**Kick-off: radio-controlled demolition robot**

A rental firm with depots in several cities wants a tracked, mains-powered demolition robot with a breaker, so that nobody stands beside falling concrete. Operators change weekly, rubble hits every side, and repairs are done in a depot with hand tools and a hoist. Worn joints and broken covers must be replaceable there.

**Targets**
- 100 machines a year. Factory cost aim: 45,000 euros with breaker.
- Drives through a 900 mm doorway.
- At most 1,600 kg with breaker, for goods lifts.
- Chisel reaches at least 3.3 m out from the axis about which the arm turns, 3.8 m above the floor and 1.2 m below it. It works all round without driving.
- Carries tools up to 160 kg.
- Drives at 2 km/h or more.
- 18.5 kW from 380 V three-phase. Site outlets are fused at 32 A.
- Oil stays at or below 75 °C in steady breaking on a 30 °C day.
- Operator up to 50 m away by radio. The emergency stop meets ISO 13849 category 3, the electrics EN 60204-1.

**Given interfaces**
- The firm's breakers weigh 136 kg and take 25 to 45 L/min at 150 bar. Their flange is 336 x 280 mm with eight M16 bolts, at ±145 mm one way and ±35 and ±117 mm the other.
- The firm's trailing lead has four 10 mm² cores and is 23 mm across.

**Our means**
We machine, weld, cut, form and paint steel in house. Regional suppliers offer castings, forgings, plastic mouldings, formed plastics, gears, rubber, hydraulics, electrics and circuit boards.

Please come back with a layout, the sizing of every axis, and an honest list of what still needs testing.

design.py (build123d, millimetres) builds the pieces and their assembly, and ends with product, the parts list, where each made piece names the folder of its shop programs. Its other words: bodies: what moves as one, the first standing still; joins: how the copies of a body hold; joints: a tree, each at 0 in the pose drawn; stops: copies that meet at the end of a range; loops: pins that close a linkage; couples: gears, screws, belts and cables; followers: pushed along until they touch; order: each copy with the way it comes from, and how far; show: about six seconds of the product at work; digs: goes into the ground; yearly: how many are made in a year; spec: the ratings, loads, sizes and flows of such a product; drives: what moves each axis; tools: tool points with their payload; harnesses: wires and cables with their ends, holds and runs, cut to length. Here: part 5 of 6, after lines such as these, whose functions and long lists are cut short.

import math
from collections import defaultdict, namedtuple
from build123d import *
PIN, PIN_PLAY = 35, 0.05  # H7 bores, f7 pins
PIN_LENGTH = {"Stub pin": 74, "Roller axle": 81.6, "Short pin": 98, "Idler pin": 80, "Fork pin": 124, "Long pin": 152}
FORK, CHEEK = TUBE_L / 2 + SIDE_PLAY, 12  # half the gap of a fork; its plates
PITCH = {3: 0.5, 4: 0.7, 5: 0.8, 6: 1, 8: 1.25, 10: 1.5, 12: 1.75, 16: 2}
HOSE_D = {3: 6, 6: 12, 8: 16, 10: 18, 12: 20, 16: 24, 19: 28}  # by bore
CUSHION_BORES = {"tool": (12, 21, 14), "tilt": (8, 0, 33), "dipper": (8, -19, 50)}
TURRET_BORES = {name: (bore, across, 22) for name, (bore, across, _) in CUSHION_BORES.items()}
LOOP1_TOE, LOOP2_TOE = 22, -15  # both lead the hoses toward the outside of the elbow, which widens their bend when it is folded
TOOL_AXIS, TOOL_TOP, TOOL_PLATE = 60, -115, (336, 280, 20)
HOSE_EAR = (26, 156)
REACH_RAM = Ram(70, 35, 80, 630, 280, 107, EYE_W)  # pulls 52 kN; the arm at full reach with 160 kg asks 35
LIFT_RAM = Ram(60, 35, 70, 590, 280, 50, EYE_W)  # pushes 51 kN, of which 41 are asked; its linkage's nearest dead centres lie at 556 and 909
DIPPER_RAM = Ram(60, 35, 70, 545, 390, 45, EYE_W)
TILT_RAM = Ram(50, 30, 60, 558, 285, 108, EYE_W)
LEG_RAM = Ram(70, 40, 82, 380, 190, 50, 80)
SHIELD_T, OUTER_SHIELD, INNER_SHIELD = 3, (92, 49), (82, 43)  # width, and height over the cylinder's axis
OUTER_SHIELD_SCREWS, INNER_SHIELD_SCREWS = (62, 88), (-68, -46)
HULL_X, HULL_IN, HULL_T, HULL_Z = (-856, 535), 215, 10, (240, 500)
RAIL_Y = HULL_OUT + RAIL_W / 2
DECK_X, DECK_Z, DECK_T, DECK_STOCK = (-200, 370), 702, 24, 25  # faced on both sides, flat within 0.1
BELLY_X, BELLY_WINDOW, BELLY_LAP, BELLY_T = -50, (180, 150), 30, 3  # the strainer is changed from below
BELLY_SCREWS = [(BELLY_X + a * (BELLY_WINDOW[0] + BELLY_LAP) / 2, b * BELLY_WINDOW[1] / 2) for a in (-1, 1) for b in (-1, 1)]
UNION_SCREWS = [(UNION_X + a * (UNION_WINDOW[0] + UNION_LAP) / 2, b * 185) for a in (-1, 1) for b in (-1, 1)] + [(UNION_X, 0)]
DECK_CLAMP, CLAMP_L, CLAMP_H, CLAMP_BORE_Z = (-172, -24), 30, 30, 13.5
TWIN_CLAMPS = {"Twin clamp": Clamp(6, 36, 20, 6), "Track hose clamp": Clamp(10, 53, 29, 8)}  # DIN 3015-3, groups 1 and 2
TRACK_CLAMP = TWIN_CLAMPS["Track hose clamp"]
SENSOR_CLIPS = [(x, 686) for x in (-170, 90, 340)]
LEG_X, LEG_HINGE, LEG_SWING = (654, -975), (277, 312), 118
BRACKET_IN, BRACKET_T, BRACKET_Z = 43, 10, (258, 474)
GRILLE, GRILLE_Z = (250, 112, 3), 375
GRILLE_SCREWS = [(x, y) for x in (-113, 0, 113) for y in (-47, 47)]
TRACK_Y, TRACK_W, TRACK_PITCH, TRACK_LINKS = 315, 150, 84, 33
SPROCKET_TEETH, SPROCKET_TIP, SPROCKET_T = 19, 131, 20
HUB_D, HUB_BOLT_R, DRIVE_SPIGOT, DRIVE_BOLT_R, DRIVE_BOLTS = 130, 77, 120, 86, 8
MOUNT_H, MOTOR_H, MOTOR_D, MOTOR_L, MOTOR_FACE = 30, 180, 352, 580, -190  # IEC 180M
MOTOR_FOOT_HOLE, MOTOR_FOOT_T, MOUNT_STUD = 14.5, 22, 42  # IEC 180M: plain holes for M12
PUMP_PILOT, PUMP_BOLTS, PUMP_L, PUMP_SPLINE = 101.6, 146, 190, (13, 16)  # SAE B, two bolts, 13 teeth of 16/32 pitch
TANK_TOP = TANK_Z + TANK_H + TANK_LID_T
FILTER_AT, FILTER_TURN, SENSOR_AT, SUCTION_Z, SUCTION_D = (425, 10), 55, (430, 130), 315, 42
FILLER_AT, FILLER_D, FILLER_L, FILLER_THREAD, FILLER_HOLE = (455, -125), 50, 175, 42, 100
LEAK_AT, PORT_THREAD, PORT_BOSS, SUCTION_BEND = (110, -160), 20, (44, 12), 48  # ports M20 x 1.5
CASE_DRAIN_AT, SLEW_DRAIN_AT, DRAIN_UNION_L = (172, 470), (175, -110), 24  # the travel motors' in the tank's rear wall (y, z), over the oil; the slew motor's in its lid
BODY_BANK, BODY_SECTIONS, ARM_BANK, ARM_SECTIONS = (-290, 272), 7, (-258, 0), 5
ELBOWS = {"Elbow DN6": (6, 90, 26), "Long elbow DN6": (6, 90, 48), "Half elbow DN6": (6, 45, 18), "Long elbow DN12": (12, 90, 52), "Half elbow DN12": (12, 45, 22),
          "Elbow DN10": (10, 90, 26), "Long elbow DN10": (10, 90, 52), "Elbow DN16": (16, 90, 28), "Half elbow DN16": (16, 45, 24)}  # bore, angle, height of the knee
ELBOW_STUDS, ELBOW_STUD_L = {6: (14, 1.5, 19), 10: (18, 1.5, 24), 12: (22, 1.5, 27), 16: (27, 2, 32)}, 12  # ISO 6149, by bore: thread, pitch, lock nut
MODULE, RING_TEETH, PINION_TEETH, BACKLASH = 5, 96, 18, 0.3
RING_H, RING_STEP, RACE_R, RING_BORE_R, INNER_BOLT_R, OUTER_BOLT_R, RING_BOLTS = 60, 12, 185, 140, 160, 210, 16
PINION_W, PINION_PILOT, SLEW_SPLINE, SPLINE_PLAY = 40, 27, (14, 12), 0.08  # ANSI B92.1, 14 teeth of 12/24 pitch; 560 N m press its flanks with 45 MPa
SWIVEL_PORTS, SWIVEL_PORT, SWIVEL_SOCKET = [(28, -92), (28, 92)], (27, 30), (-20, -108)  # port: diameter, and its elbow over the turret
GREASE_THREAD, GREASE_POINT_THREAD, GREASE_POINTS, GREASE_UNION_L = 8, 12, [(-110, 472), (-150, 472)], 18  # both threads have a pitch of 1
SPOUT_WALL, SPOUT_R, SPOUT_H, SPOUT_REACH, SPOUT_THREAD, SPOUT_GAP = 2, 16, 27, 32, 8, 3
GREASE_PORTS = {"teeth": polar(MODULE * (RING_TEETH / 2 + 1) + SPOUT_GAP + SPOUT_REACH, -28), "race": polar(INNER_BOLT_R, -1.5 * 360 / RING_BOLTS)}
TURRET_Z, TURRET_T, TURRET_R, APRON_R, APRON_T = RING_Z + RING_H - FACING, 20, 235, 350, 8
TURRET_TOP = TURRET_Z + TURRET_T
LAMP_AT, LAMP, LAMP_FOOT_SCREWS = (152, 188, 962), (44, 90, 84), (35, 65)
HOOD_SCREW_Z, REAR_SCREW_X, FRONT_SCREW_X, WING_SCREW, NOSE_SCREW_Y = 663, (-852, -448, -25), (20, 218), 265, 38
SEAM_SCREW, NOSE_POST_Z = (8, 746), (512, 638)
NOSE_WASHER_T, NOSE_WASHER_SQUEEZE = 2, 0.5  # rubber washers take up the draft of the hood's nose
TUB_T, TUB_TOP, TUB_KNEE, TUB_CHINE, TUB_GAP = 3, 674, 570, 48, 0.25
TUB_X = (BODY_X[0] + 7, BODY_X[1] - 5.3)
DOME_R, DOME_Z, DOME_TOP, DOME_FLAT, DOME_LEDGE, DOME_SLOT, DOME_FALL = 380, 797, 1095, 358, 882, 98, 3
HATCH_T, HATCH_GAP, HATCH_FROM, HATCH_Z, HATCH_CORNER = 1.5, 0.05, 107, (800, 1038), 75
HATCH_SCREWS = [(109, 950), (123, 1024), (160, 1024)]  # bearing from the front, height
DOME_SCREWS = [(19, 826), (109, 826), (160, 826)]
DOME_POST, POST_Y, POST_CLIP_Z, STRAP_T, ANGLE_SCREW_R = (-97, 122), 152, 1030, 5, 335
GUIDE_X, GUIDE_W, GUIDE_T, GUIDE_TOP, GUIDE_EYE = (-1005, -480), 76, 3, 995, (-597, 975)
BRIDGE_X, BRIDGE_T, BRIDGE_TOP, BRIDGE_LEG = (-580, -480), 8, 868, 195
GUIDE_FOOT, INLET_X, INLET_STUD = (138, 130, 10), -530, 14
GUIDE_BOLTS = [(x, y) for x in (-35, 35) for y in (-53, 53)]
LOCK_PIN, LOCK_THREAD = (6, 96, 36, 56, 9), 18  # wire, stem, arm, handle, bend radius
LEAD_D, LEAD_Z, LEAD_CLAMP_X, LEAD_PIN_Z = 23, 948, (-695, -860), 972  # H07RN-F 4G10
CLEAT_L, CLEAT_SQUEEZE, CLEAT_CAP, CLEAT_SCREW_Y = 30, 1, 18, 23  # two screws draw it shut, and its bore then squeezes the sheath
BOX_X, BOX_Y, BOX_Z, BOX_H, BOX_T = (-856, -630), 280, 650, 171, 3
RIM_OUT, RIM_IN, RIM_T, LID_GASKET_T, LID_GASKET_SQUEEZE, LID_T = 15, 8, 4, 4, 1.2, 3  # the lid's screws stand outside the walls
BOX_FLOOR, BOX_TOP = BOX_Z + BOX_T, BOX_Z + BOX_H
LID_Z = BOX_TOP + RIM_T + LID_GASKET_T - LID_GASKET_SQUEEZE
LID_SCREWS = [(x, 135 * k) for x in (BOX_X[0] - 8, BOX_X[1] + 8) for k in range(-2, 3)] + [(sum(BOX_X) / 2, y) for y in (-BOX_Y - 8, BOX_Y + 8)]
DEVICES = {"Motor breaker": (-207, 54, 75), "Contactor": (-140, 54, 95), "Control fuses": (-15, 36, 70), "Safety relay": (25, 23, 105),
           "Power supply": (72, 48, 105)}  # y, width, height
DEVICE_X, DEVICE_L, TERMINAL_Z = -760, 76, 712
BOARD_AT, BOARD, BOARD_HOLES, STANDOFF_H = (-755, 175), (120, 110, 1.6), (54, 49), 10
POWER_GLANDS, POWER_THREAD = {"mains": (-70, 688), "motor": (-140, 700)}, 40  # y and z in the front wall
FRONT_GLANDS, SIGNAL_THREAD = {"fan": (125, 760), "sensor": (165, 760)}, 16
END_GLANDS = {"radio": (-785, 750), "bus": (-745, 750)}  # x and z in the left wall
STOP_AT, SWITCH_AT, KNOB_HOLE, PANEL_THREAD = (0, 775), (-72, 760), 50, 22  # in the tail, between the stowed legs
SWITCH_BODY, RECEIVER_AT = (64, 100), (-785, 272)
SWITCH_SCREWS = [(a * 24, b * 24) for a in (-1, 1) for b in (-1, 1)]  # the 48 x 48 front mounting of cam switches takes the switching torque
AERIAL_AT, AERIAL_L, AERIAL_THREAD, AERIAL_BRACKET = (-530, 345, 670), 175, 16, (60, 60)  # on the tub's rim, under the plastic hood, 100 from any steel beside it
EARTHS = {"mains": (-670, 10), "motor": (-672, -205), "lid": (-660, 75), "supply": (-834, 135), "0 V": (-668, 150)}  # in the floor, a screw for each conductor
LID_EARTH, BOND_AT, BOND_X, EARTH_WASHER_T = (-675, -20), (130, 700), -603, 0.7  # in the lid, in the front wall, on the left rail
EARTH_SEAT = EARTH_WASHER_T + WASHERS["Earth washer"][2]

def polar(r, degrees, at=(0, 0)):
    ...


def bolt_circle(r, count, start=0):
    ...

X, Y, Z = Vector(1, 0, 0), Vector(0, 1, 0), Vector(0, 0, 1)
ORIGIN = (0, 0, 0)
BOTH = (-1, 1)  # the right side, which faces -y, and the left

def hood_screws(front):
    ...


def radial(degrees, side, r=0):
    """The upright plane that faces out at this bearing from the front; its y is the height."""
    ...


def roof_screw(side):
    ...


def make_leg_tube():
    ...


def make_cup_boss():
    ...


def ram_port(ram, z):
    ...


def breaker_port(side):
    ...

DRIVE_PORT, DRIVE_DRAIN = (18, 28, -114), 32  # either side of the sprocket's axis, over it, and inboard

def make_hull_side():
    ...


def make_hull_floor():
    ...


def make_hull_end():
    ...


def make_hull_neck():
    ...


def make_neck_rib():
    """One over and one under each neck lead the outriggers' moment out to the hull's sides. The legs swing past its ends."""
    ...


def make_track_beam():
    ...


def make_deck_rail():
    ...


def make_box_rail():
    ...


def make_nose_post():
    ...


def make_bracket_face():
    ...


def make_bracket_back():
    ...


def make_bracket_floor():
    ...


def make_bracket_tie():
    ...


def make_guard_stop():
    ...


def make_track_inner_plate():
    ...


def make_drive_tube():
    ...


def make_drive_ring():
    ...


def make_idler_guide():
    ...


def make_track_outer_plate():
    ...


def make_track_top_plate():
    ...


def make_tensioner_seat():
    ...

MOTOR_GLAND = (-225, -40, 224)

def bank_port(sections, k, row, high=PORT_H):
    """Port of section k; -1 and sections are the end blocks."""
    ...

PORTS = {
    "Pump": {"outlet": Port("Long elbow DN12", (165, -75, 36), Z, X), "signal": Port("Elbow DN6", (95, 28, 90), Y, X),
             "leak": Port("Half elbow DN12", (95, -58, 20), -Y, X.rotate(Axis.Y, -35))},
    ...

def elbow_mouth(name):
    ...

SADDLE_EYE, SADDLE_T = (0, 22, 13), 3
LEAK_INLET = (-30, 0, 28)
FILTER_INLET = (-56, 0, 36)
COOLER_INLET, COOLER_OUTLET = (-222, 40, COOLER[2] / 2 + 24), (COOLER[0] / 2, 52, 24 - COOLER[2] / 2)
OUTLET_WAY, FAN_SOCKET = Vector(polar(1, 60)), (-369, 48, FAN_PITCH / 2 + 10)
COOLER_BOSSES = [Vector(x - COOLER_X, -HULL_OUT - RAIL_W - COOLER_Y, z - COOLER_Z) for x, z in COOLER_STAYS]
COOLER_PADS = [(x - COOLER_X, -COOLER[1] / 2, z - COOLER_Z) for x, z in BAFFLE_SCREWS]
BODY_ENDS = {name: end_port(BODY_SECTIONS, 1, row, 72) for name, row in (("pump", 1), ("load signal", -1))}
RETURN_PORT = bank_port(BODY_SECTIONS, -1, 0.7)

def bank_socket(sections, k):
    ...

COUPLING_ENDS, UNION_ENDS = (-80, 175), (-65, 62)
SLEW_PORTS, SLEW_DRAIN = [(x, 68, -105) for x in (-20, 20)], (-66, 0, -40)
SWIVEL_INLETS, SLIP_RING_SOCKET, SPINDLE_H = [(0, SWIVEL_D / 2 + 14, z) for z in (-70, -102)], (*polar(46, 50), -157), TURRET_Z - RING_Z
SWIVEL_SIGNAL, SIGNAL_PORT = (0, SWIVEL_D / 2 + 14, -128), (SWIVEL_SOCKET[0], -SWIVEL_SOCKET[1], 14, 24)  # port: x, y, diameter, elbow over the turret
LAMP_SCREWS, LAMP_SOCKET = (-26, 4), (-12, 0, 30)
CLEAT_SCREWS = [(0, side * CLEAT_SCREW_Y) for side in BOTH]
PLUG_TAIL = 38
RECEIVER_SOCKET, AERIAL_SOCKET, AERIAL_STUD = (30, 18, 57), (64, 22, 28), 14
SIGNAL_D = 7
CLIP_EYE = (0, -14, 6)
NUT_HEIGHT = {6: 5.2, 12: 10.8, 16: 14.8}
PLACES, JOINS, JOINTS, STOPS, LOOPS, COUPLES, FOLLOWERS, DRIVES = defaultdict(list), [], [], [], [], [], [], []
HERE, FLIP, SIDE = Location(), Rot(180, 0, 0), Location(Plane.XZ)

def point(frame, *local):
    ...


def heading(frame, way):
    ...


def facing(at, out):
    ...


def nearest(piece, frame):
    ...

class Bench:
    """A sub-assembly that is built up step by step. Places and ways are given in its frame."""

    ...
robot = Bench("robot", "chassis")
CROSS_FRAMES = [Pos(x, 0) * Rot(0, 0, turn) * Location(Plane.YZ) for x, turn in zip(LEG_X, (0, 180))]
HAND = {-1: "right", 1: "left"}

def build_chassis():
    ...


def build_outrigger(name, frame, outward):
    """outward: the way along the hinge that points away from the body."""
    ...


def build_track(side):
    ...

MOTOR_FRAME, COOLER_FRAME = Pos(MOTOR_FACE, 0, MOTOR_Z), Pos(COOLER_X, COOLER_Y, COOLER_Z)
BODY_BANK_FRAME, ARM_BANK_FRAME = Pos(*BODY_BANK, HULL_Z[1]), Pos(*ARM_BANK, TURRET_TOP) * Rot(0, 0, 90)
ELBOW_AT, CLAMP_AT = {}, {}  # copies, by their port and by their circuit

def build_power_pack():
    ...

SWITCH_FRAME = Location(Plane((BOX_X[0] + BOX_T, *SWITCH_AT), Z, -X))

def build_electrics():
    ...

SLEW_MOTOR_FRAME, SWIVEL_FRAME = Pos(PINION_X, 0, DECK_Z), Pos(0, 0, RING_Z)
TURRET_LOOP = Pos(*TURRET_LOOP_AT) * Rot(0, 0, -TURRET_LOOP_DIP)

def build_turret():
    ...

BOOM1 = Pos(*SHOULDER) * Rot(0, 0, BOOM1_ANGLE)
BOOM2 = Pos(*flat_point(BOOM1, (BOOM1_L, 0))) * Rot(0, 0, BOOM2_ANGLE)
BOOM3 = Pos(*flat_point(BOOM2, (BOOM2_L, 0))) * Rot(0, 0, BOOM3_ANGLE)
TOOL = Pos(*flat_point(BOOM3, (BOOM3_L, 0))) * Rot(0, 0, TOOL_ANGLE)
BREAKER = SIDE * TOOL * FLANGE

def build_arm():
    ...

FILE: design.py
def close_up():
    lid = Bench("box lid", "chassis", Pos(0, 0, LID_Z))
    lid.clinch(6, lid.put("Box lid"), [(*LID_EARTH, LID_T)], Z)
    lid.earth(LID_EARTH, -Z)
    robot.put("Lid gasket", Pos(0, 0, BOX_TOP + RIM_T), glue=["Box rim-1"])
    robot.take(lid, Z, 100)
    robot.screws("Button screw M5x12", [(*p, LID_Z + LID_T) for p in LID_SCREWS])
    for piece, spots in (("Belly plate", BELLY_SCREWS), ("Union hatch", UNION_SCREWS)):
        robot.put(piece, Pos(0, 0, HULL_Z[0] - BELLY_T), -Z)
        robot.screws("Button screw M8x12", [(*p, HULL_Z[0] - BELLY_T) for p in spots], -Z)
    nose = robot.at(Pos(TUB_X[1] - TUB_T, 0) * Location(Plane.YZ))
    panel = Bench("nose panel", "chassis", nose.frame)
    panel.clinch(6, panel.put("Nose panel"), [(side * NOSE_SCREW_Y, HOOD_SCREW_Z) for side in BOTH], -Z)
    nose.take(panel, Z, 30, [Y * 350])
    nose.screws("Button screw M8x12", [(0, z, TUB_T) for z in NOSE_POST_Z], travel=15)
    for frame in CROSS_FRAMES:
        face = robot.at(frame * Pos(0, GRILLE_Z, BRACKET_IN + BRACKET_T))
        face.put("Bracket grille")
        face.screws("Button screw M6x12", [(*p, GRILLE[2]) for p in GRILLE_SCREWS], travel=15)
    fit_hood(True, Z, 40, X * 520, Y * 900)
    cover_turret()
    fit_hood(False, -X, 26, Z * 6, X * -22, Z * 290, X * -900)

    robot.put("Mains plug", Pos(INLET_X, 0, BRIDGE_TOP))
    guide = Bench("cable guide", "chassis")
    foot = guide.put("Guide foot", Pos(INLET_X, 0, BRIDGE_TOP))
    half = guide.put("Right guide half", SIDE, Z, weld=[foot])
    guide.put("Left guide half", SIDE, Z, weld=[foot, half])
    robot.take(guide, Z, 140)
    robot.screws("Cap screw M8x20", [(INLET_X + x, y, BRIDGE_TOP + GUIDE_FOOT[2]) for x, y in GUIDE_BOLTS])
    for k, x in enumerate(LEAD_CLAMP_X, 1):
        cleat = Bench(f"lead cleat {k}", "chassis", Pos(x, 0, LEAD_Z))
        cleat.put("Lead clamp")
        cleat.put("Lead clamp cap", way=-Z)
        cleat.screws("Cap screw M6x30", [(*p, -CLEAT_CAP) for p in CLEAT_SCREWS], -Z)
        robot.take(cleat, -X, 330)
        robot.at(SIDE).put("Lock pin", Pos(x, LEAD_PIN_Z, GUIDE_W / 2 + LOCK_PIN[4] - LOCK_PIN[1]))
        robot.screws("Lock nut M6", [(x, GUIDE_W / 2, LEAD_PIN_Z)], Y)


def fit_hood(front, way, travel, *then):
    robot.put("Front hood" if front else "Rear hood", HERE, way, travel, then=then)
    for at, out in hood_screws(front):
        if out == X:
            robot.put("Nose washer", facing(at - X * NOSE_WASHER_SQUEEZE, X), travel=15)
            robot.screws("Button screw M6x16", [at + X * (NOSE_WASHER_T - NOSE_WASHER_SQUEEZE)], out, 15)
        else:
            robot.screw_on_washer("Button screw M6x16", "Hood washer", at, out)


def cover_turret():
    turret = robot.at(HERE, "turret")
    for side in BOTH:
        lamp = Bench(HAND[side] + " lamp", "turret", Pos(LAMP_AT[0], side * LAMP_AT[1], 0))
        lamp.put("Work lamp", Pos(0, 0, LAMP_AT[2]))
        lamp.put("Lamp bracket", Pos(0, 0, TURRET_TOP) * SIDE, -X)
        lamp.screws("Button screw M6x12", [(-STRAP_T, 0, LAMP_AT[2] + z) for z in LAMP_SCREWS], -X)
        turret.take(lamp, Z, 100)
        turret.at(lamp.frame).screws("Button screw M6x12", [(x, 0, TURRET_TOP + STRAP_T) for x in LAMP_FOOT_SCREWS])
        for degrees, _ in DOME_SCREWS:
            turret.put("Cover angle", Rot(0, 0, side * degrees) * SIDE, Z)
            turret.screws("Button screw M6x12", [(*polar(ANGLE_SCREW_R, side * degrees), TURRET_TOP + STRAP_T)])
        cover = Bench(HAND[side] + " turret cover", "turret")
        shell = cover.put(cover.name.capitalize())
        for degrees, z in HATCH_SCREWS:
            cover.put("Threaded insert", Location(radial(degrees, side, DOME_R)) * Pos(0, z), travel=10, press=[shell])  # knurled and set hot
        turret.take(cover, Z, 90, [Y * side * 320])
        turret.screw_on_washer("Button screw M5x12", "Cover washer", *roof_screw(side), 15)
    turret.put("Turret hatch", HERE, Z, 260, then=[X * -300])
    for side in BOTH:
        for degrees, z in DOME_SCREWS + HATCH_SCREWS:
            wall = radial(degrees, side, DOME_R + (HATCH_T + HATCH_GAP) * (degrees > HATCH_FROM))
            if degrees < HATCH_FROM:
                turret.screw_on_washer("Button screw M5x12", "Cover washer", wall.origin + Z * z, wall.z_dir, 15)
            else:
                turret.screws("Button screw M4x6" if (degrees, z) in HATCH_SCREWS else "Button screw M5x12", [wall.origin + Z * z], wall.z_dir, 15)


build_chassis()
for track_side in BOTH:
    build_track(track_side)
for leg_end, leg_x in zip(("front", "rear"), LEG_X):
    for leg_side in BOTH:
        leg_plane = Plane((leg_x, leg_side * LEG_HINGE[0], LEG_HINGE[1]), Y * leg_side, X * leg_side)
        build_outrigger(f"{leg_end} {HAND[leg_side]}", Location(leg_plane), leg_side * leg_x)
build_power_pack()
build_electrics()
build_turret()
RAM_FRAMES = build_arm()
close_up()


# ================================================================ hydraulic hoses
# Oil, 60 L/min at 180 bar: tank, strainer, pump, body bank and, through the swivel, arm bank; back through body bank, cooler and filter.
# Both banks report their highest load to the pump's regulator. The tank's 31 L stand 100 mm over the strainer.
# The cases of the pump, both travel motors and the slew motor each drain to the tank by a hose of their own, at under 0.5 bar.
# The hoses are compact wire-braid for 225 bar, SAE 100R17, in the make that bends to R 40 in DN6, R 45 in DN8, R 55 in DN10, R 70 in DN12 and R 95 in DN19.
# The passages inside the bought units are not drawn
HARNESSES = []


def terminal(on, by, frame, at, out, **more):
    return {"on": on, "by": by, "at": point(frame, *at), "out": heading(frame, out), **more}


def grip(by, at, way):
    return {"by": by, "at": list(at), "along": list(way)}


def harness(name, after, a, way, b, cover=None, **content):
    """way: free lengths, points and holds between the two ends."""
    holds = {f"hold{k}": item for k, item in enumerate(way) if isinstance(item, dict)}
    run = ["a", *[f"hold{k}" if isinstance(item, dict) else item for k, item in enumerate(way)], "b"]
    HARNESSES.append({"name": name, "after": after, "ends": {"a": a, "b": b}, "holds": holds, "runs": [{"via": run, "cover": cover} if cover else run], **content})
    return HARNESSES[-1]


def place_of(copy):
    piece, _, count = copy.rpartition("-")
    return PLACES[piece][int(count) - 1]


def fitting(on, at, out):
    """A hose end on a port of that copy, given in its piece's coordinates."""
    return terminal(on, "fitting", place_of(on), at, out)


def on_elbow(unit, key):
    return fitting(ELBOW_AT[unit, key], *elbow_mouth(PORTS[unit][key].elbow))


def clamped(circuit, lane=0):
    place, twin = place_of(CLAMP_AT[circuit]), TWIN_CLAMPS.get(CLAMP_AT[circuit].rpartition("-")[0])
    return grip(CLAMP_AT[circuit], point(place, *((0, lane * twin.gap / 2, CLAMP_BORE_Z) if lane else SADDLE_EYE)), heading(place, X))


def hose(name, after, bore, a, way, b, cover=None):
    """Each stretch between fittings and holds is cut to the length of a smooth curve along its way."""
    run, points, start, ahead = [], [], Vector(a["at"]), Vector(a["out"])
    for item in [*way, b]:
        if isinstance(item, dict):
            end, arriving = Vector(item["at"]), -Vector(item["out"]) if item is b else Vector(item["along"])
            curve = Edge.make_spline([start, *map(Vector, points), end], [ahead, arriving], scale=False)
            run += [math.ceil(1.005 * curve.length), *map(list, points), item]
            points, start, ahead = [], end, arriving
        else:
            points.append(item)
    harness(name, after, a, run[:-1], b, cover, cables=[{"kind": f"hydraulic hose DN{bore} black", "d": HOSE_D[bore], "from": "a", "to": "b"}])


def pipe_chassis():
    bank, banked, decked = "Body valve bank", "Cable clip-1", "@slew deck"
    section = lambda k, row: on_elbow(bank, (k, row)) if (k, row) in PORTS[bank] else fitting(bank + "-1", bank_port(BODY_SECTIONS, k, row), Z)
    over = lambda k, row, *shift: point(BODY_BANK_FRAME, *bank_port(BODY_SECTIONS, k, row) + shift)
    inlet = lambda name: fitting(bank + "-1", BODY_ENDS[name], X)
    swivel = [fitting("Swivel housing-1", at, Y) for at in (*SWIVEL_INLETS, SWIVEL_SIGNAL)]
    # The pump's three hoses lie in loops, which leave it free on its rubber mounts.
    hose("Pump line", banked, 12, inlet("pump"), [(15, 290, 572), (144, 237, 568), (198, 108, 561), (144, -22, 553)], on_elbow("Pump", "outlet"))
    hose("Load signal", banked, 6, inlet("load signal"), [(6, 225, 569), (35, 154, 561), (6, 83, 553)], on_elbow("Pump", "signal"))
    hose("Leak oil line", banked, 12, on_elbow("Pump", "leak"), [(-8, -146, 533)], fitting("Leak oil elbow-1", LEAK_INLET, -X))
    hose("Cooler line", banked, 19, fitting(bank + "-1", RETURN_PORT, Z), [(-450, 226, 768), (-450, 85, 826)], fitting("Oil cooler-1", COOLER_INLET, Y))
    hose("Filter line", banked, 19, fitting("Oil cooler-1", COOLER_OUTLET, OUTLET_WAY), [(255, -188, 594)], fitting("Return filter-1", FILTER_INLET, -X))
    hose("Swivel feed", decked, 12, on_elbow(bank, "to turret"), [(-26, 182, 648)], swivel[0])
    hose("Swivel return", decked, 16, on_elbow(bank, "from turret"), [(-26, 168, 620)], swivel[1])
    hose("Swivel signal", decked, 6, on_elbow(bank, "signal"), [(-29, 158, 588)], swivel[2])
    tank = lambda n: fitting(f"Drain union-{n}", Z * DRAIN_UNION_L, Z)
    for n, side in enumerate(BOTH, 1):
        hand = HAND[side]
        hose(f"Track {hand} drain", "@oil tank", 8, fitting(f"Travel motor-{n}", (-side * DRIVE_DRAIN, *DRIVE_PORT[1:]), X * -side),
             [clamped(hand + " rear drain"), clamped(hand + " front drain")], tank(n))
    hose("Slew drain", decked, 8, fitting("Slew motor-1", SLEW_DRAIN, -X), [(145, -55, 648)], tank(3))
    for n, (name, way) in enumerate((("Ring teeth", [(190, -172, 628), (0, -182, 615), (-100, -150, 530)]), ("Ring race", [(85, -115, 630), (-60, -135, 615), (-142, -140, 530)])), 1):
        hose(name + " grease line", decked, 3, fitting(f"Grease union-{n}", Z * GREASE_UNION_L, Z), way, fitting(f"Grease point-{n}", Z * -GREASE_UNION_L, -Z))
    x, y, d, high = SIGNAL_PORT
    hose("Turret signal", ELBOW_AT["Arm valve bank", "signal"], 6, fitting("Swivel spindle-1", (x, y + d / 2, SPINDLE_H + TURRET_T + high), Y), [(-56, 198, 820), (-150, 228, 820)],
         on_elbow("Arm valve bank", "signal"))
    for row, line in zip(BOTH, "AB"):
        lane = 7 * row
        hose("Slew " + line, decked, 6, section(4, row), [over(4, row, 45, 8 - lane, 100), (-110, 285 + lane, 738), (0, 272 + lane, 660 + lane), clamped("slew", -row), (235 + 2 * lane, 190, 620 + lane)],
             fitting("Slew motor-1", SLEW_PORTS[row > 0], Y))
        for n, side in enumerate(BOTH, 1):
            track, rear, front, tier, hand = 4 - n, 2 - n, 4 + n, 7 * side, HAND[side]
            across = [clamped("deck", row), (-245 + 1.5 * lane, -160 - lane, 680)] if side < 0 else [(-443, 206 + lane, 614 + 18 * row)]
            port = fitting(f"Travel motor-{n}", (side * row * DRIVE_PORT[0], DRIVE_PORT[1] + 15, DRIVE_PORT[2]), Y)
            hose(f"Track {hand} {line}", decked, TRACK_CLAMP.bore, section(track, row), [*across, clamped(hand + " track", -side * row), (-618 - 2.5 * lane, side * 201, 440)], port)
            ways = {"front": [over(front, row, 40, 28 - lane, 78 - tier), (0, 322 + lane, 695 - tier), (200, 285 + lane, 610 + lane - 2 * tier), clamped("front " + hand, -row),
                              (478 - tier, 195 + lane, 550 + lane - tier), (506 - tier, 70 - lane, 425)],
                    "rear": [(-500, 178 + tier, 618 + lane - tier), clamped("rear " + hand, -row), (-800 - tier, 120 - lane, 500)]}
            for (end, way), k, x, out in zip(ways.items(), (front, rear), LEG_X, (1, -1)):
                way += [(x - out * 85, side * 26 + lane, GRILLE_Z - 10), *[(x - 14 * row * side * out, side * y, z) for y, z in ((130, 405), (258, 466))]]
                hose(f"Leg {end} {hand} {line}", banked, 6, section(k, row), way, fitting(f"Leg barrel-{n + 1 - out}", ram_port(LEG_RAM, -14 * row * out), -X))


# The arches from the arm bank to the turret's loops, right and left. They lie still, over and outside the reach cylinder's hoses.
ARCHES = {"tool": ([(-200, -90, 1020), (-120, -92, 1040)], [(-276, 10, 1055), (-140, 108, 1055)]),
          "tilt": ([(-208, -74, 1055), (-165, -105, 1065)], [(-274, 40, 1040), (-180, 100, 1045)]),
          "dipper": ([(-260, 35, 990), (-215, -92, 1068)], [(-254, 78, 1000), (-115, 130, 980)]),
          "lift": ([(-242, 15, 1025), (-115, -122, 965)], [(-235, 115, 1025), (-90, 132, 995)])}
SHOULDER_ROLL = [(148, 918, 35), (198, 1020, 100), (118, 1122, 150), (-18, 1185, 145)]  # the middle hose's way round the shoulder: x, z and bearing

def pipe_arm(side, n):
    """Each circuit has one hose on either side of the arm; n counts the copies of that side."""
    turret = lambda *spots: [(x, side * y, z) for x, y, z in spots]
    on = lambda frame, *spots: [point(frame, u, v, -side * w) for u, v, w in spots]
    section = lambda k: fitting("Arm valve bank-1", bank_port(ARM_SECTIONS, k, side), Z)
    ram = lambda copy, spec, hand=side: fitting(copy, ram_port(spec, -14 * hand), -X)
    coupling, union = ([fitting(f"{piece}-{3 - n}", Z * z, Z * z) for z in ends] for piece, ends in (("Quick coupling", COUPLING_ENDS), ("Bulkhead union", UNION_ENDS)))
    loop, first, second, hand, built = SIDE * TURRET_LOOP, SIDE * BOOM1, SIDE * BOOM2, HAND[side], "Breaker body-1"

    def up_the_arm(name, k, beyond, end):
        bore, t, w = CUSHION_BORES[name]
        root, low, high = (grip(copy, point(place_of(copy), *bores[name][1:], CHEEK / 2), heading(link, X)) for copy, bores, link in (
            (f"Turret hose cushion-{n}", TURRET_BORES, loop), (f"Hose cushion-{n}", CUSHION_BORES, first * Rot(0, 0, LOOP1_TOE)),
            (f"Hose cushion-{n + 2}", CUSHION_BORES, second * Rot(0, 0, LOOP2_TOE))))
        outward = (89 + w / 10, 74 + w / 5, 62 + 0.4 * w, 50 + 0.8 * w)
        shoulder = [on(SIDE * Pos(x, z) * Rot(0, 0, way), (0, t, y))[0] for (x, z, way), y in zip(SHOULDER_ROLL, outward)]
        elbow = on(first, (566, t + 26, 68 + w), (688, t / 5 - 16, 100 + 1.3 * w)) + on(second, (150, t + 14, 82 + w))
        hose(f"{name.capitalize()} line {hand}", built, bore, section(k), [*ARCHES[name][n - 1], root, *shoulder, low, *elbow, high, *on(second, *beyond)], end, "spiral")

    (x, y), (d, high) = SWIVEL_PORTS[n - 1], SWIVEL_PORT
    hose("Turret " + ("return", "feed")[n - 1], ELBOW_AT["Arm valve bank", "signal"], (16, 12)[n - 1],
         fitting("Swivel spindle-1", (x, y + side * d / 2, SPINDLE_H + TURRET_T + high), Y * side), turret((-16, 210, 842), (-125, 250, 860)), on_elbow("Arm valve bank", side))
    up_the_arm("tool", 0, [(474, 12, 84)], coupling[0])
    up_the_arm("tilt", 1, [(474, -16, 93), (680, -40, 94)], union[0])
    up_the_arm("dipper", 3, [(480, -46, 94), (650, -62, 54)], ram("Dipper barrel-1", DIPPER_RAM))
    hose("Reach line " + hand, built, 8, section(2), [*turret((-205, 40, 990), (-115, 68, 940)), *on(RAM_FRAMES["reach"], (150, -58, 66), (285, 40, 48))],
         ram("Reach barrel-1", REACH_RAM))
    clip = grip(f"Lift hose clip-{n}", point(PLACES["Lift hose clip"][n - 1], *SADDLE_EYE), heading(loop, X))
    hose("Lift line " + hand, built, 8, section(4), [*ARCHES["lift"][n - 1], clip, *turret((135, 130, 850), (265, 96, 878), (290, 66, 1005), (195, 52, 1102))],
         ram("Lift barrel-1", LIFT_RAM))
    hose("Tilt jumper " + hand, built, 8, union[1], [*on(second, (1100, -26, 86), (1178, 16, 92)), *on(RAM_FRAMES["tilt"], (14, 1, 85), (115, 26, 70), (233, -42, 60))],
         ram("Tilt barrel-1", TILT_RAM, -side))
    at, out = breaker_port(side)
    hose("Tool jumper " + hand, built, 12, coupling[1], [*on(second, (1190, -8, 150)), *on(SIDE * BOOM3, (270, 150, 255), (600, 138, 255)), *on(SIDE * TOOL, (80, 30, 222)),
                                                         point(BREAKER, HOSE_EAR[0], side * HOSE_EAR[1], TOOL_PLATE[2] / 2)],
         fitting("Breaker body-1", at + out * 44, out), "red sleeve")


pipe_chassis()
pipe_arm(-1, 1)
pipe_arm(1, 2)


# ================================================================ wiring
# 380 V, 35 A, in 10 mm2: trailing lead, inlet, main switch, motor breaker, contactor with overload relay, motor. It starts direct on line, with the pump
# unloaded. The phase-sequence relay lets it start only the right way round; the main switch's other position swaps two phases.
# The switch's tap terminals feed the power supply through 4 A fuses. Mains, motor, lid, chassis, the supply's case and its 0 V (PELV, EN 60204-1 9.4.3)
# each have an earth screw of their own on the box. Coil and valves are switched on the plus side, so an earth fault there blows their fuse.
# 24 V, 10 A: the power supply feeds the controller (J1), which fuses four branches: valves 5 A, fans 6.3 A, logic 1 A, contactor coil 1 A.
# Outputs: contactor coil (J2), cooler fans (J4), valve supply and CAN (J7) to the body bank and, over the slip ring, to the arm bank and both lamps.
# Inputs: stop button (J3), oil level and temperature (J5), radio receiver on CAN with two stop contacts of its own (J6).
# Stop, ISO 13849 category 3: each of the safety relay's two channels (J9) runs through a contact of the button and one of the receiver. The relay cuts
# the valve supply (J10) and the contactor's coil, both of which the controller reads back, and is reset only through the contactor's mirror contact.
# The relay's own supply runs through the contacts of the overload and phase-sequence relays (J2), and the controller reads it. A trip drops the relay
# like a stop; when the overload has cooled, nothing starts until the operator resets at the console (EN 60204-1 7.3.1).
# When it drops, the motor stops, the dump valve opens, the load-holding valves shut and the spring brakes of slew and tracks go on.
MOTOR_AMPS = 35
PHASES = [("L1", "brown", MOTOR_AMPS), ("L2", "black", MOTOR_AMPS), ("L3", "grey", MOTOR_AMPS)]
MAINS = PHASES + [("PE", "green-yellow", 0)]
CAN = [("CANH", "white", 0.05), ("CANL", "black", 0.05)]
STOP_NETS = {net: (net, colour, 0.03) for net, colour in (("STOP_A1", "grey"), ("STOP_A2", "pink"), ("STOP_A3", "violet"), ("STOP_B1", "orange"), ("STOP_B2", "red"), ("STOP_B3", "yellow"))}
POWER_CABLE, BUS_CABLE = "4x10 rubber cable H07RN-F 750 V", "4x0.75 screened cable"
M12_PINS, M12_CAN_PINS = "1324", "2345"  # plus, minus and two signals: IEC 60947-5-2 and CiA 303-1


def supply(plus, amps, minus="GND"):
    return [(plus, "brown", amps), (minus, "blue", amps)]


def header(ref, **more):
    return {"board": "Controller board-1", "ref": ref, **more}


def clamps(name, way):
    """The row of screw terminals on the front or the back of a device."""
    y, width, _ = DEVICES[name]
    return terminal(name + "-1", "ferrule", HERE, (DEVICE_X + way * DEVICE_L / 2, y, TERMINAL_Z), X * way, row=list(Y), pitch=width / 3.2)


def cores(kind, d, nets, near="12345678", far="12345678"):
    """near, far: the pins of the nets at either end."""
    return [{"kind": kind, "d": d, "from": "a", "to": "b", "cores": [[net, a, b, colour, amps] for (net, colour, amps), a, b in zip(nets, near, far)]}]


def wires(a, b, size, nets):
    return [[net, f"{a}.{k}", f"{b}.{k}", f"{size} {colour}", amps] for k, (net, colour, amps) in enumerate(nets, 1)]


def stop_nets(*stages):
    """Both channels at these stages: 1 from the relay, 2 between button and receiver, 3 back to the relay."""
    return [STOP_NETS[f"STOP_{channel}{stage}"] for channel in "AB" for stage in stages]


def lug(at, axis, out):
    seat = Vector(at) + axis * EARTH_SEAT
    return terminal(nearest("Earth screw", Pos(seat)), "ring M6", HERE, seat, out, row=list(axis))


def switch_clamps(high):
    """A row of terminals on the back of the main switch."""
    return terminal("Main switch-1", "ferrule", SWITCH_FRAME, (high, 0, -SWITCH_BODY[1]), -Z, row=list(Y), pitch=17)


def power_cable(name, after, start, gland, which, load, lengths):
    """Comes in through a gland; its cores go on to a device and to their own earth screw."""
    (y, z), earth = POWER_GLANDS[which], EARTHS[which]
    laid = harness(name, after, start, [*lengths[0], grip(gland, (BOX_X[1] + 14, y, z), -X), 30], {"by": "strip", "at": [BOX_X[1] - 16, y, z], "along": list(-X)},
                   cables=cores(POWER_CABLE, LEAD_D, MAINS), wires=wires("b", "load", "10 mm2 flex 600 V", PHASES) + [["PE", "b.4", "earth.1", "10 mm2 flex green-yellow"]])
    laid["ends"].update(load=load, earth=lug((*earth, BOX_FLOOR), Z, (-20, y - earth[1])))
    laid["runs"] += [["b", lengths[1], "load"], ["b", lengths[2], "earth"]]


def wire_power():
    boxed, tap = "Stop button nut-1", [(net, colour, 1) for net, colour, _ in PHASES[:2]]
    harness("Mains lead", "@lead cleat 2", terminal("Mains inlet-1", "M40 4", HERE, (INLET_X - PLUG_TAIL, 0, LEAD_Z), -X, drawn="Mains plug-1"),
            [127, grip("Lead clamp-1", (LEAD_CLAMP_X[0], 0, LEAD_Z), -X), 165, grip("Lead clamp-2", (LEAD_CLAMP_X[1], 0, LEAD_Z), -X), 130],
            {"by": "open", "at": [GUIDE_X[0] + 15, 0, LEAD_Z], "out": list(X)}, cables=cores(POWER_CABLE, LEAD_D, MAINS))
    power_cable("Mains feed", "@mains inlet", terminal("Mains inlet-1", "mould", HERE, (INLET_X, 0, BRIDGE_TOP - 22), -Z), "Power gland-1", "mains", switch_clamps(-16), ([240, [-508, -32, 735]], 128, 135))
    power_cable("Motor cable", "@electrical box", terminal("Motor-1", "mould", MOTOR_FRAME, MOTOR_GLAND, -X), "Power gland-2", "motor", clamps("Contactor", 1), ([238], 75, 105))
    harness("Switch links", boxed, switch_clamps(16), [190], clamps("Motor breaker", 1), wires=wires("a", "b", "10 mm2 flex 600 V", PHASES))
    harness("Breaker links", boxed, clamps("Motor breaker", -1), [96], clamps("Contactor", -1), wires=wires("a", "b", "10 mm2 flex 600 V", PHASES))
    harness("Control tap", boxed, terminal("Main switch-1", "ferrule", SWITCH_FRAME, (0, SWITCH_BODY[0] / 2, 12 - SWITCH_BODY[1]), Y, row=list(X), pitch=10), [120],
            clamps("Control fuses", 1), wires=wires("a", "b", "2.5 mm2 flex 600 V", tap))
    harness("Control feed", boxed, clamps("Control fuses", -1), [115], clamps("Power supply", -1), wires=wires("a", "b", "1.5 mm2 flex 600 V", tap))
    y, width, _ = DEVICES["Power supply"]
    for name, earth, net, way, length in (("Supply earth", "supply", "PE", -1, 75), ("0 V bond", "0 V", "GND>PE", 1, 100)):
        clamp = terminal("Power supply-1", "ferrule", HERE, (DEVICE_X + way * DEVICE_L / 2, y + width / 3.2, TERMINAL_Z - 18), X * way)
        harness(name, boxed, clamp, [length], lug((*EARTHS[earth], BOX_FLOOR), Z, -Y), wires=[[net, "a.1", "b.1", "2.5 mm2 flex green-yellow"]])
    rail, lid = lug((BOND_X, RAIL_Y, BOX_Z), Z, -Y), lug((*LID_EARTH, LID_Z), -Z, Y)
    harness("Earth bond", rail["on"], lug((BOX_X[1], *BOND_AT), X, Y), [112], rail, wires=[["PE", "a.1", "b.1", "10 mm2 flex green-yellow"]])
    harness("Lid bond", boxed, lug((*EARTHS["lid"], BOX_FLOOR), Z, -X), [290, [-690, 95, 760]], lid, wires=[["PE", "a.1", "b.1", "10 mm2 flex green-yellow"]])


def wire_controls():
    boxed, built = "Stop button nut-1", "@electrical box"
    on_top = lambda name: terminal(name + "-1", "ferrule", HERE, (DEVICE_X, DEVICES[name][0], BOX_FLOOR + DEVICES[name][2]), Z, row=list(X), pitch=6)
    healthy, reset = ("MOTOR_OK", "brown", 0.1), ("RESET_LOOP", "white", 0.03)
    harness("24 V supply", boxed, header("J1"), [100], clamps("Power supply", 1), wires=wires("a", "b", "AWG16", supply("+24V", 9)))
    harness("Coil leads", boxed, header("J2"), [430, [DEVICE_X - 45, 90, 795], [DEVICE_X - 45, -90, 808]], on_top("Contactor"), "sleeve",
            wires=wires("a", "b", "AWG22 600 V", [("COIL_DRIVE", "red", 0.25), ("GND", "blue", 0.25), ("RESET_OUT", "black", 0.03), reset, ("+24V_LOGIC", "orange", 0.1), healthy]))
    harness("Stop leads", boxed, header("J3"), [280, [DEVICE_X - 45, 110, 778]], terminal("Stop button-1", "ferrule", HERE, (BOX_X[0] + 34, *STOP_AT), X, row=list(Z), pitch=4.5), "sleeve",
            wires=wires("a", "b", "AWG22 600 V", stop_nets(1, 2)))
    harness("Safety leads", boxed, header("J9"), [235], on_top("Safety relay"), "ties",
            wires=wires("a", "b", "AWG22 600 V", [healthy, ("GND", "blue", 0.1), *stop_nets(1, 3), reset, ("COIL_FEED", "black", 0.25), ("+24V_COIL", "red", 0.25)]))
    harness("Valve supply", boxed, header("J10"), [220], clamps("Safety relay", 1), wires=wires("a", "b", "AWG18 600 V", [("VALVE_FEED", "brown", 3.5), ("+24V_VALVES", "red", 3.5)]))
    threaded = lambda ref: header(ref, fitted_in_place=True)  # the contacts are pushed into the housing behind the gland
    front = lambda k, name: grip(f"Signal gland-{k}", (BOX_X[1] + 8, *FRONT_GLANDS[name]), X)
    left = lambda k, name: grip(f"Signal gland-{k}", (END_GLANDS[name][0], BOX_Y + 8, END_GLANDS[name][1]), Y)
    clip = lambda k: grip(f"Cable clip-{k + 1}", point(PLACES["Cable clip"][k], *CLIP_EYE), X)
    socket = lambda on, frame, at, out=Z, pins=5: terminal(on, f"M12 {pins}", frame, at, out, keyed="coloured ring and label")
    body_bank = lambda k: socket("Body valve bank-1", BODY_BANK_FRAME, bank_socket(BODY_SECTIONS, k))
    arm_bank = lambda k: socket("Arm valve bank-1", ARM_BANK_FRAME, bank_socket(ARM_SECTIONS, k))
    bus = lambda amps, near=M12_CAN_PINS: cores(BUS_CABLE, SIGNAL_D, supply("+24V_VALVES", amps) + CAN, near, M12_CAN_PINS)
    harness("Fan cable", built, threaded("J4"), [140, front(1, "fan"), 445, [-570, 70, 780], [-598, -60, 800], [-598, -205, 805]],
            terminal("Oil cooler-1", "M12 power 4", COOLER_FRAME, FAN_SOCKET, Z, exit=list(Y)), cables=cores("2x1 cable", SIGNAL_D, supply("+24V_FAN", 5, "FAN_RETURN"), far=M12_PINS))
    harness("Oil sensor cable", built, threaded("J5"), [145, front(2, "sensor"), 500, [-440, 165, 775], [-290, 200, 720], clip(0), 262, clip(1), 252, clip(2), 180],
            socket("Oil sensor-1", Pos(*SENSOR_AT, TANK_TOP + PORT_BOSS[1]), Z * 48, pins=4),
            cables=cores("4x0.34 screened cable", SIGNAL_D, supply("+24V_LOGIC", 0.05) + [("OIL_LEVEL", "white", 0.02), ("OIL_HEAT", "black", 0.02)], far=M12_PINS))
    harness("Receiver cable", built, threaded("J6"), [125, left(3, "radio"), 200], terminal("Radio receiver-1", "M12 8", Pos(*RECEIVER_AT, HULL_Z[1]), RECEIVER_SOCKET, Z),
            cables=cores("8x0.25 screened cable", SIGNAL_D, supply("+24V_LOGIC", 0.13) + CAN + stop_nets(2, 3)))
    harness("Aerial lead", "Aerial nut-1", terminal("Aerial-1", "lead", Pos(*AERIAL_AT), Z * -AERIAL_STUD, -Z), [255, [-560, 335, 570]],
            terminal("Radio receiver-1", "BNC", Pos(*RECEIVER_AT, HULL_Z[1]), AERIAL_SOCKET, X), cables=[{"kind": "RG58 coax", "d": 5, "from": "a", "to": "b"}])
    harness("Body bus", built, threaded("J7"), [115, left(4, "bus"), 420, [-680, 340, 715], [-560, 290, 680]], body_bank(0), cables=bus(3.5, "1234"))
    harness("Slip ring cable", "@slew deck", body_bank(BODY_SECTIONS - 1), [640, [-40, 355, 690], [160, 230, 630]],
            socket("Swivel housing-1", SWIVEL_FRAME, SLIP_RING_SOCKET, SLIP_RING_SOCKET[:2]), cables=bus(2.2))
    harness("Turret bus", "Arm valve bank-1", {**socket("Swivel spindle-1", Pos(*SWIVEL_SOCKET, TURRET_TOP), Z * 12), "exit": [-0.6, -0.8, 0]},
            [520, [-110, -190, 895], [-260, -140, 1005]], arm_bank(1), cables=bus(2.2))
    for k, (side, section) in enumerate(zip(BOTH, (0, ARM_SECTIONS - 1)), 1):
        harness(HAND[side].capitalize() + " lamp cable", f"@{HAND[side]} lamp", arm_bank(section), [285, (-230, side * 140, 1030), clip(len(SENSOR_CLIPS) + k - 1), 210], socket(f"Work lamp-{k}", PLACES["Work lamp"][k - 1], LAMP_SOCKET, -X, 4),
                cables=cores("2x0.75 cable", SIGNAL_D, supply("+24V_LAMP", 0.5), M12_PINS, M12_PINS))


wire_power()
wire_controls()

# ================================================================ parts list
ORANGE, BLACK, GREY, YELLOW, ZINC = "#ee4526 paint", "#1b1c1f paint", "#b9bcbd paint", "#f2c511 paint", "zinc steel"
S355, S235, CRMO = "structural steel S355", "mild steel S235", "alloy steel 42CrMo4"
PIECES = {}


def made(material, finish, *names):
    PIECES.update({name: {"folder": name.lower().replace(" ", "_"), "material": material, "finish": finish} for name in names})


def bought(name, what, material, finish, grams, *threads):
    PIECES[name] = {"bought": what, "material": material, "finish": finish, "grams": grams, **({"threads": list(threads)} if threads else {})}


def thread(d, start, way, length, pitch=None, male=False):
    return {"male": male, "d": d, "pitch": pitch or PITCH[d], "from": list(Vector(start)), "to": list(Vector(start) + way * length)}


def stud(d, pitch, length):
    return thread(d, ORIGIN, -Z, length, pitch, True)


made(S355, ORANGE, "First boom side", "First boom front", "First boom back", "Second boom side", "Second boom top", "Second boom belly", "Elbow cheek",
     "Elbow diaphragm", "Wrist diaphragm", "Bulkhead gusset",
     "Wrist cheek", "Coupling roof", "Hose bulkhead", "Hose loop", "Turret hose loop", "Loop pad", "Third boom side", "Third boom top", "Third boom belly", "Boom tube", "Eye boss", "Rocker",
     "Link side", "Link web", "Turret flange", "Turret apron", "Turret cheek")
made(S355, BLACK, "Tool cheek", "Tool gusset", "Tool plate", "Tool ring", "Hull side", "Hull floor", "Hull end", "Hull neck", "Neck rib", "Track beam", "Deck rail", "Box rail",
     "Slew deck", "Right fender", "Left fender", "Nose post", "Bracket face", "Bracket back", "Bracket floor", "Bracket tie", "Leg tube", "Cup boss", "Leg side",
     "Leg back", "Leg belly", "Leg toe", "Leg ring", "Foot sole", "Foot lug", "Guard knuckle", "Guard stop", "Track inner plate", "Track outer plate", "Track top plate",
     "Drive tube", "Drive ring", "Tensioner seat", "Yoke back", "Yoke arm", "Keyed yoke arm", "Idler guide")
made(S235, BLACK, "Barrel shield", "Rod shield", "Right tub side", "Left tub side", "Tub tail", "Nose panel", "Bracket grille", "Leg guard", "Right track skirt",
     "Left track skirt", "Skirt spacer", "Tank shell", "Tank side", "Tank baffle", "Tank lid", "Tank foot", "Flange pad", "Tank boss", "Tank cover pad", "Tank cover",
     "Belly plate", "Union hatch", "Cover angle", "Lamp bracket", "Guide bridge", "Cooler baffle", "Cooler shelf", "Duct end", "Aerial bracket")
made(S235, ORANGE, "Cover post", "Turret hatch", "Guide foot", "Right guide half", "Left guide half")
made(S235, GREY, "Box tray", "Right box end", "Left box end", "Box rim", "Box lid")
made("rubber NBR", "black rubber", "Tank gasket")
made("foam", "black rubber", "Lid gasket")  # closed-cell EPDM
made(CRMO, "steel", *PIN_LENGTH, "Slew pinion", "Thrust collar")
made("steel C45", BLACK, "Roller", "Idler", "Sprocket")
made("free-cutting steel 11SMnPb30", ZINC, "Leg pin cap", "Eye spacer", "Axle spacer")
made("free-cutting steel 11SMnPb30", "yellow " + ZINC, "Pin cap")
made("steel C45", "blackened steel", "Taper sleeve")
made("phosphor bronze", "bronze", "Bush")
made("stainless steel 304", "stainless steel", "Lock pin", "Grease spout")
PIECES["Grease spout"]["threads"] = [stud(GREASE_THREAD, 1, SPOUT_THREAD)]
PIECES["Slew deck"]["threads"] = [thread(GREASE_THREAD, GREASE_PORTS["teeth"], Z, DECK_T, 1)]
PIECES["Lock pin"]["threads"] = [thread(LOCK_PIN[0], ORIGIN, Z, LOCK_THREAD, male=True)]
PIECES["Left guide half"]["threads"] = [thread(LOCK_PIN[0], (x, LEAD_PIN_Z, -GUIDE_W / 2), Z, GUIDE_T) for x in LEAD_CLAMP_X]
made("ASA", "#f04e2c plastic", "Rear hood", "Front hood", "Right turret cover", "Left turret cover")
made("FR4", "green plastic", "Controller board")

for title, spec, barrel_grams, rod_grams in (("Reach", REACH_RAM, 9600, 5300), ("Lift", LIFT_RAM, 6800, 5300), ("Dipper", DIPPER_RAM, 6300, 4700),
                                             ("Tilt", TILT_RAM, 5300, 3600), ("Leg", LEG_RAM, 7000, 4600)):
    what = f"hydraulic cylinder {spec.bore}/{spec.rod} x {spec.stroke} with load-holding valve, eye ends for {PIN} mm pins, 180 bar"
    pads = [[thread(8, (start + x, SHIELD_T - top, 0), Y, 12) for x in stations if spec is TILT_RAM]
            for start, (_, top), stations in ((0, OUTER_SHIELD, OUTER_SHIELD_SCREWS), (spec.closed, INNER_SHIELD, INNER_SHIELD_SCREWS))]
    bought(title + " barrel", what, "steel", BLACK, barrel_grams, *pads[0])
    bought(title + " rod", what, "steel, hard chromed", "chrome", rod_grams, *pads[1])

BREAKER_UNIT = "hydraulic breaker 140 kg: percussion cylinder in a solid body, 25-45 L/min, 150 bar, with moil point"
bought("Breaker body", BREAKER_UNIT, "ductile iron", YELLOW, 122000)
bought("Breaker bush", BREAKER_UNIT, "hardened steel", "steel", 1700)
bought("Breaker piston", BREAKER_UNIT, "hardened steel", "steel", 5000)
bought("Chisel", BREAKER_UNIT, "hardened steel", "#6f6a66 paint", 6000)
bought("Chisel retainer", BREAKER_UNIT, "hardened steel", "steel", 730)
bought("Retainer keeper", BREAKER_UNIT, "spring steel", "blackened steel", 54)
TRAVEL_UNIT = "hydraulic travel motor with planetary reducer 30:1, spring brake and counterbalance valve, 1000 N m"
bought("Travel motor", TRAVEL_UNIT, "ductile iron", BLACK, 12000)
bought("Travel hub", TRAVEL_UNIT, "steel", BLACK, 7000, *[thread(10, (*p, -SPROCKET_T / 2), -Z, 12.5) for p in bolt_circle(HUB_BOLT_R, DRIVE_BOLTS)])
bought("Track", f"rubber track {TRACK_W} x {TRACK_PITCH} x {TRACK_LINKS} with steel cord and cores", "rubber", "black rubber", 24000)
bought("Wheel bush", "oil-filled sintered bronze flanged bush ISO 2795, 35 x 45 x 25, flange 55 x 5", "sintered bronze", "bronze", 130)
bought("Wheel seal", "pin dust seal 50 x 60 x 4", "rubber NBR", "black rubber", 8)
bought("Tensioner", "track tensioner: grease ram of 55 mm stroke, disc springs preloaded to 17 kN with 28 mm of recoil", "steel", BLACK, 6400)  # reversing pulls 16 kN
MOTOR_UNIT = "induction pump motor IEC 180M, 18.5 kW, 380 V, 1470 rpm, feet and SAE B face"
bought("Motor", MOTOR_UNIT, "cast iron", "#35608c paint", 128000, *[thread(12, (0, side * PUMP_BOLTS / 2, 0), -X, 22) for side in BOTH])
bought("Motor rotor", MOTOR_UNIT, "steel", "steel", 42000)
PUMP_UNIT = "variable axial-piston pump 41 cm3, load sensing with power limit set to 15 kW at 1470 rpm, SAE B, 180 bar"
bought("Pump", PUMP_UNIT, "cast iron", "dark grey paint", 18000)
bought("Pump rotor", PUMP_UNIT, "hardened steel", "steel", 3200)
bought("Motor mount", f"rubber-metal mount 60 x 30, stud M12 x {MOUNT_STUD} and M12 socket", "rubber", "black rubber", 250, thread(12, ORIGIN, Z, 18),
       thread(12, Z * MOUNT_H, Z, MOUNT_STUD, male=True))
bought("Strainer", "flanged suction strainer, 125 micron, DN38, with O-ring", "steel", ZINC, 700)
bought("Suction hose", f"moulded suction elbow {SUCTION_D} mm", "rubber NBR", "black rubber", 150)
bought("Drain plug", "screw plug M20 x 1.5 with captive seal", "steel", ZINC, 40, stud(PORT_THREAD, 1.5, 12))
bought("Leak oil elbow", "adjustable stud elbow M20 x 1.5 with dip tube", "steel", ZINC, 260, stud(PORT_THREAD, 1.5, 12))
bought("Hose clip", "worm-drive hose clip 40-60", "stainless steel", "stainless steel", 24)
bought("Return filter", "tank-top return filter, 10 micron, 90 L/min, with O-ring", "aluminium", "aluminium", 1500)
bought("Filler neck", "weld-on filler neck M42 x 2", "steel", BLACK, 790, thread(FILLER_THREAD, Z * FILLER_L, -Z, 20, 2))
bought("Breather", "filler breather M42 x 2 with dipstick", "PA6", "black plastic", 190, stud(FILLER_THREAD, 2, 14))
bought("Oil sensor", "oil level and temperature sensor 24 V, two outputs 4-20 mA, M20 x 1.5", "stainless steel", "stainless steel", 180, stud(20, 1.5, 12))
bought("Oil cooler", "air-blast oil cooler with four guarded brushless fans, together 24 V 120 W", "aluminium", "dark grey paint", 16500,
       *[thread(8, boss, -Y, 20) for boss in COOLER_BOSSES], *[thread(6, pad, Y, 12) for pad in COOLER_PADS])
bought("Cooler seal", "self-adhesive closed-cell EPDM foam strip 15 x 50, cut to length", "foam", "black rubber", 130)
bought("Body valve bank", "load-sensing proportional valve bank, 7 sections with dump valve and main relief valve 200 bar, CAN, 24 V", "cast iron", "#2c3f6b paint", 24000)
bought("Arm valve bank", "load-sensing proportional valve bank, 5 sections with two lamp outputs, tool section limited to 45 L/min and 150 bar, CAN, 24 V", "cast iron", "#2c3f6b paint", 18000)
for title, (bore, angle, knee) in ELBOWS.items():
    size, pitch, _ = ELBOW_STUDS[bore]
    bought(title, f"adjustable stud elbow {angle} degrees, DN{bore}, M{size} x {pitch} with O-ring, {knee} high", "steel", ZINC, round(0.005 * size ** 2 * (knee + 2 * size)),
           stud(size, pitch, ELBOW_STUD_L))
    for unit, ports in PORTS.items():
        PIECES[unit].setdefault("threads", []).extend(thread(size, port.at, -port.out, ELBOW_STUD_L + 3, pitch) for port in ports.values() if port.elbow == title)
bought("Twin clamp", "twin hose clamp DIN 3015-3, 2 x 12 mm, with cover plate", "PP", "green plastic", 35)
bought("Track hose clamp", "twin hose clamp DIN 3015-3, 2 x 18 mm, with cover plate", "PP", "green plastic", 55)
for title in ("Drain", "Lift"):
    bought(title + " hose clip", "rubber-lined P-clip DIN 3016, 16 mm", "steel", ZINC, 25)
bought("Drain union", "straight stud union DN8, M20 x 1.5 with captive seal", "steel", ZINC, 80, stud(PORT_THREAD, 1.5, 12))
bought("Grease union", "straight stud union M8 x 1 for 6 mm grease line", "steel", ZINC, 10, stud(GREASE_THREAD, 1, 7))
bought("Grease point", "bulkhead union M12 x 1 for 6 mm grease line, with nipple DIN 71412", "steel", ZINC, 26, stud(GREASE_POINT_THREAD, 1, GREASE_UNION_L))
for title in ("Side", "End", "Bracket"):
    bought(title + " edge guard", f"edge protector strip for 10 mm plate, cut to the {title.lower()} window", "rubber NBR", "black rubber", 45)
bought("Hose cushion", "split rubber cushion for three hoses, staggered", "rubber NBR", "black rubber", 75)
bought("Turret hose cushion", "split rubber cushion for three hoses, in a row", "rubber NBR", "black rubber", 45)
bought("Quick coupling", "flat-face quick coupling ISO 16028 size 12 with bulkhead stud M20 x 1.5", "steel", ZINC, 750, stud(20, 1.5, 14))
bought("Bulkhead union", "bulkhead hose union DN8, M16 x 1.5", "steel", ZINC, 190, stud(16, 1.5, 14))
RING_UNIT = f"four-point ball slewing bearing with lip seals, outer gear module {MODULE} x {RING_TEETH}"
bought("Slew inner race", RING_UNIT, "hardened steel", "steel", 16000)
bought("Slew ring gear", RING_UNIT, "hardened steel", "steel", 24000, *[thread(12, (*p, RING_H), -Z, 26) for p in bolt_circle(OUTER_BOLT_R, RING_BOLTS)])
SLEW_UNIT = "orbital hydraulic motor 250 cm3 with spring brake and cross-port relief, SAE A, 14-tooth splined shaft, 560 N m"
bought("Slew motor", SLEW_UNIT, "cast iron", BLACK, 12000)
bought("Slew motor shaft", SLEW_UNIT, "hardened steel", "steel", 1400, thread(12, Z * (PINION_W - 0.5), -Z, 24))
SWIVEL_UNIT = "three-way oil swivel G3/4 and G1/4, 250 bar, with 4-way slip ring 10 A"
bought("Swivel housing", SWIVEL_UNIT, "ductile iron", "dark grey paint", 9000)
bought("Swivel spindle", SWIVEL_UNIT, "steel", "steel", 8000)
bought("Work lamp", "LED work lamp 24 V 12 W, IP67", "aluminium", "aluminium", 450, *[thread(6, Z * z, X, 11) for z in LAMP_SCREWS])
bought("Lead clamp", f"split cable cleat for {LEAD_D} mm cable, body with two M6 brass inserts", "PA6", "black plastic", 100, *[thread(6, p, Z, 15) for p in CLEAT_SCREWS])
bought("Lead clamp cap", f"split cable cleat for {LEAD_D} mm cable, cap", "aluminium", BLACK, 70)
bought("Mains inlet", "M40 panel inlet, 3 poles + PE, 630 V 70 A, shell bonded to PE", "zinc", ZINC, 210, stud(32, 1.5, INLET_STUD), thread(40, Z * 30, -Z, 18, 1.5, True))
bought("Mains plug", "M40 angled cable coupler, 3 poles + PE, 630 V 70 A", "zinc", ZINC, 380, thread(40, Z * 14, Z, 16, 1.5))
SWITCH_UNIT = "main switch and phase changeover 1-0-2, 3 poles with tap terminals, 400 V 63 A, padlockable, four-screw front mounting with brass inserts and gasket, IP65"
bought("Main switch", SWITCH_UNIT, "PA6", "light grey plastic", 560, thread(PANEL_THREAD, ORIGIN, Z, BOX_T + 10, 1, True), *[thread(5, p, -Z, 12) for p in SWITCH_SCREWS])
bought("Switch handle", SWITCH_UNIT, "PA6", "black plastic", 50, thread(PANEL_THREAD, ORIGIN, Z, 13, 1))
bought("Motor breaker", "motor circuit breaker for short circuits only, 3 poles, 400 V 40 A, tripping at 560 A", "PA6", "light grey plastic", 1000)
bought("Control fuses", "fuse holder, 2 poles, with fuses 10 x 38, 500 V 4 A", "PA6", "light grey plastic", 140)
bought("Safety relay", "two-channel safety relay, ISO 13849 PL e, force-guided contacts 6 A, monitored reset, 24 V 2 W", "PA6", "yellow plastic", 190)
bought("Contactor", "contactor 18.5 kW 400 V with mirror contact, overload relay and phase-sequence relay with their contacts brought out in series, coil 24 V", "PA6", "light grey plastic", 1300)
bought("Power supply", "power supply 400 V to 24 V 240 W, class I, with PE terminal and two minus terminals", "aluminium", "aluminium", 900)
bought("Radio receiver", "radio remote control receiver 433 MHz, 100 m, CAN, two monitored stop contacts, 24 V 3 W", "PA6", "yellow plastic", 500)
bought("Aerial", "quarter-wave whip aerial 433 MHz, stud M16 x 1.5, with RG58 lead and BNC plug", "TPE", "black rubber", 60, stud(AERIAL_THREAD, 1.5, AERIAL_STUD))
bought("Aerial nut", "earthing lock nut M16 x 1.5 with cutting teeth", "brass", "nickel", 8, thread(AERIAL_THREAD, ORIGIN, Z, 5, 1.5))
bought("Stop button", "emergency stop button 22 mm, 40 mm head, twist release, 2 NC in one body, 24 V 6 A, IP65", "PA6", "red plastic", 45, stud(PANEL_THREAD, 1, 12))
bought("Power gland", "cable gland M40 x 1.5 for 19 to 28 mm", "PA6", "black plastic", 55, stud(POWER_THREAD, 1.5, 8))
bought("Signal gland", "cable gland M16 x 1.5", "PA6", "black plastic", 8, stud(SIGNAL_THREAD, 1.5, 8))
for title, size, pitch in (("Power gland", POWER_THREAD, 1.5), ("Signal gland", SIGNAL_THREAD, 1.5), ("Stop button", PANEL_THREAD, 1), ("Mains inlet", 32, 1.5)):
    bought(title + " nut", f"panel lock nut M{size} x {pitch}", "PA6", "black plastic", 3, thread(size, ORIGIN, Z, 5, pitch))
bought("Cable clip", f"nylon P-clip {SIGNAL_D} mm", "PA6", "black plastic", 2)
bought("Earth lock washer", "serrated lock washer DIN 6798 A 6.4", "spring steel", ZINC, 0.4)
bought("Hood washer", "large washer ISO 7093, 6.4 x 18 x 1.6", "steel", ZINC, 2.8)
bought("Cover washer", "large washer ISO 7093, 5.3 x 15 x 1.2", "steel", ZINC, 1.5)
bought("Sealing washer", "bonded seal 8.7 x 14 x 1", "steel", ZINC, 0.6)
bought("Nose washer", "rubber washer 6.6 x 12 x 2", "rubber EPDM", "black rubber", 0.2)
bought("Grease nipple", "grease nipple DIN 71412 A M8 x 1", "steel", ZINC, 5, stud(8, 1, 5.5))
bought("Flange bolt", "hexagon bolt M16 x 80, class 10.9, part threaded", "steel", ZINC, 160, thread(16, Z * -42, -Z, 38, male=True))
bought("Flange nut", "hexagon nut M16, full height, class 10", "steel", ZINC, 34, thread(16, ORIGIN, Z, NUT_HEIGHT[16]))
bought("Flange washer", "hardened washer 17 x 30 x 3, 300 HV", "steel", ZINC, 11)
PIECES.update({"Standoff": {"bought": f"STANDOFF M3x{STANDOFF_H}"}, "Threaded insert": {"bought": "INSERT M4x4"}, "Earth screw": {"bought": "ISO4762 M6x12"},
               "Earth washer": {"bought": "ISO7089 M6"}, "Mount washer": {"bought": "ISO7089 M12"}})
STANDARDS = {"Bolt": "ISO4017", "Cap screw": "ISO4762", "Button screw": "ISO7380", "Sunk screw": "ISO10642", "Lock nut": "ISO7040", "Clinch nut": "CLINCH"}
for title in PLACES:
    family, _, size = title.rpartition(" ")
    if family in STANDARDS:
        PIECES[title] = {"bought": f"{STANDARDS[family]} {size}"}
PIECES["Button screw M8x30"]["finish"] = "blackened steel"  # on the skirts


def copies(name, piece):
    return [Part(piece.wrapped.Moved(place.wrapped)) for place in PLACES[name]]


if __name__ == "__main__":
    assembly = Compound(children=[
        *copies("Hull floor", make_hull_floor()),  # Hull floor
        *copies("Hull side", make_hull_side()),  # Hull side
        *copies("Hull end", make_hull_end()),  # Hull end
        *copies("Hull neck", make_hull_neck()),  # Hull neck
        *copies("Neck rib", make_neck_rib()),  # Neck rib
        *copies("Bracket back", make_bracket_back()),  # Bracket back
        *copies("Bracket floor", make_bracket_floor()),  # Bracket floor
        *copies("Bracket tie", make_bracket_tie()),  # Bracket tie

        *copies("Guard stop", make_guard_stop()),  # Guard stop
        *copies("Bracket face", make_bracket_face()),  # Bracket face
        *copies("Leg tube", make_leg_tube()),  # Leg tube
        *copies("Cup boss", make_cup_boss()),  # Cup boss
        *copies("Nose post", make_nose_post()),  # Nose post
        *copies("Deck rail", make_deck_rail()),  # Deck rail
        *copies("Box rail", make_box_rail()),  # Box rail
        *copies("Track inner plate", make_track_inner_plate()),  # Track inner plate
        *copies("Tensioner seat", make_tensioner_seat()),  # Tensioner seat
        *copies("Track outer plate", make_track_outer_plate()),  # Track outer plate
        *copies("Track top plate", make_track_top_plate()),  # Track top plate
        *copies("Idler guide", make_idler_guide()),  # Idler guide
        *copies("Drive ring", make_drive_ring()),  # Drive ring
        *copies("Drive tube", make_drive_tube()),  # Drive tube
        *copies("Track beam", make_track_beam()),  # Track beam
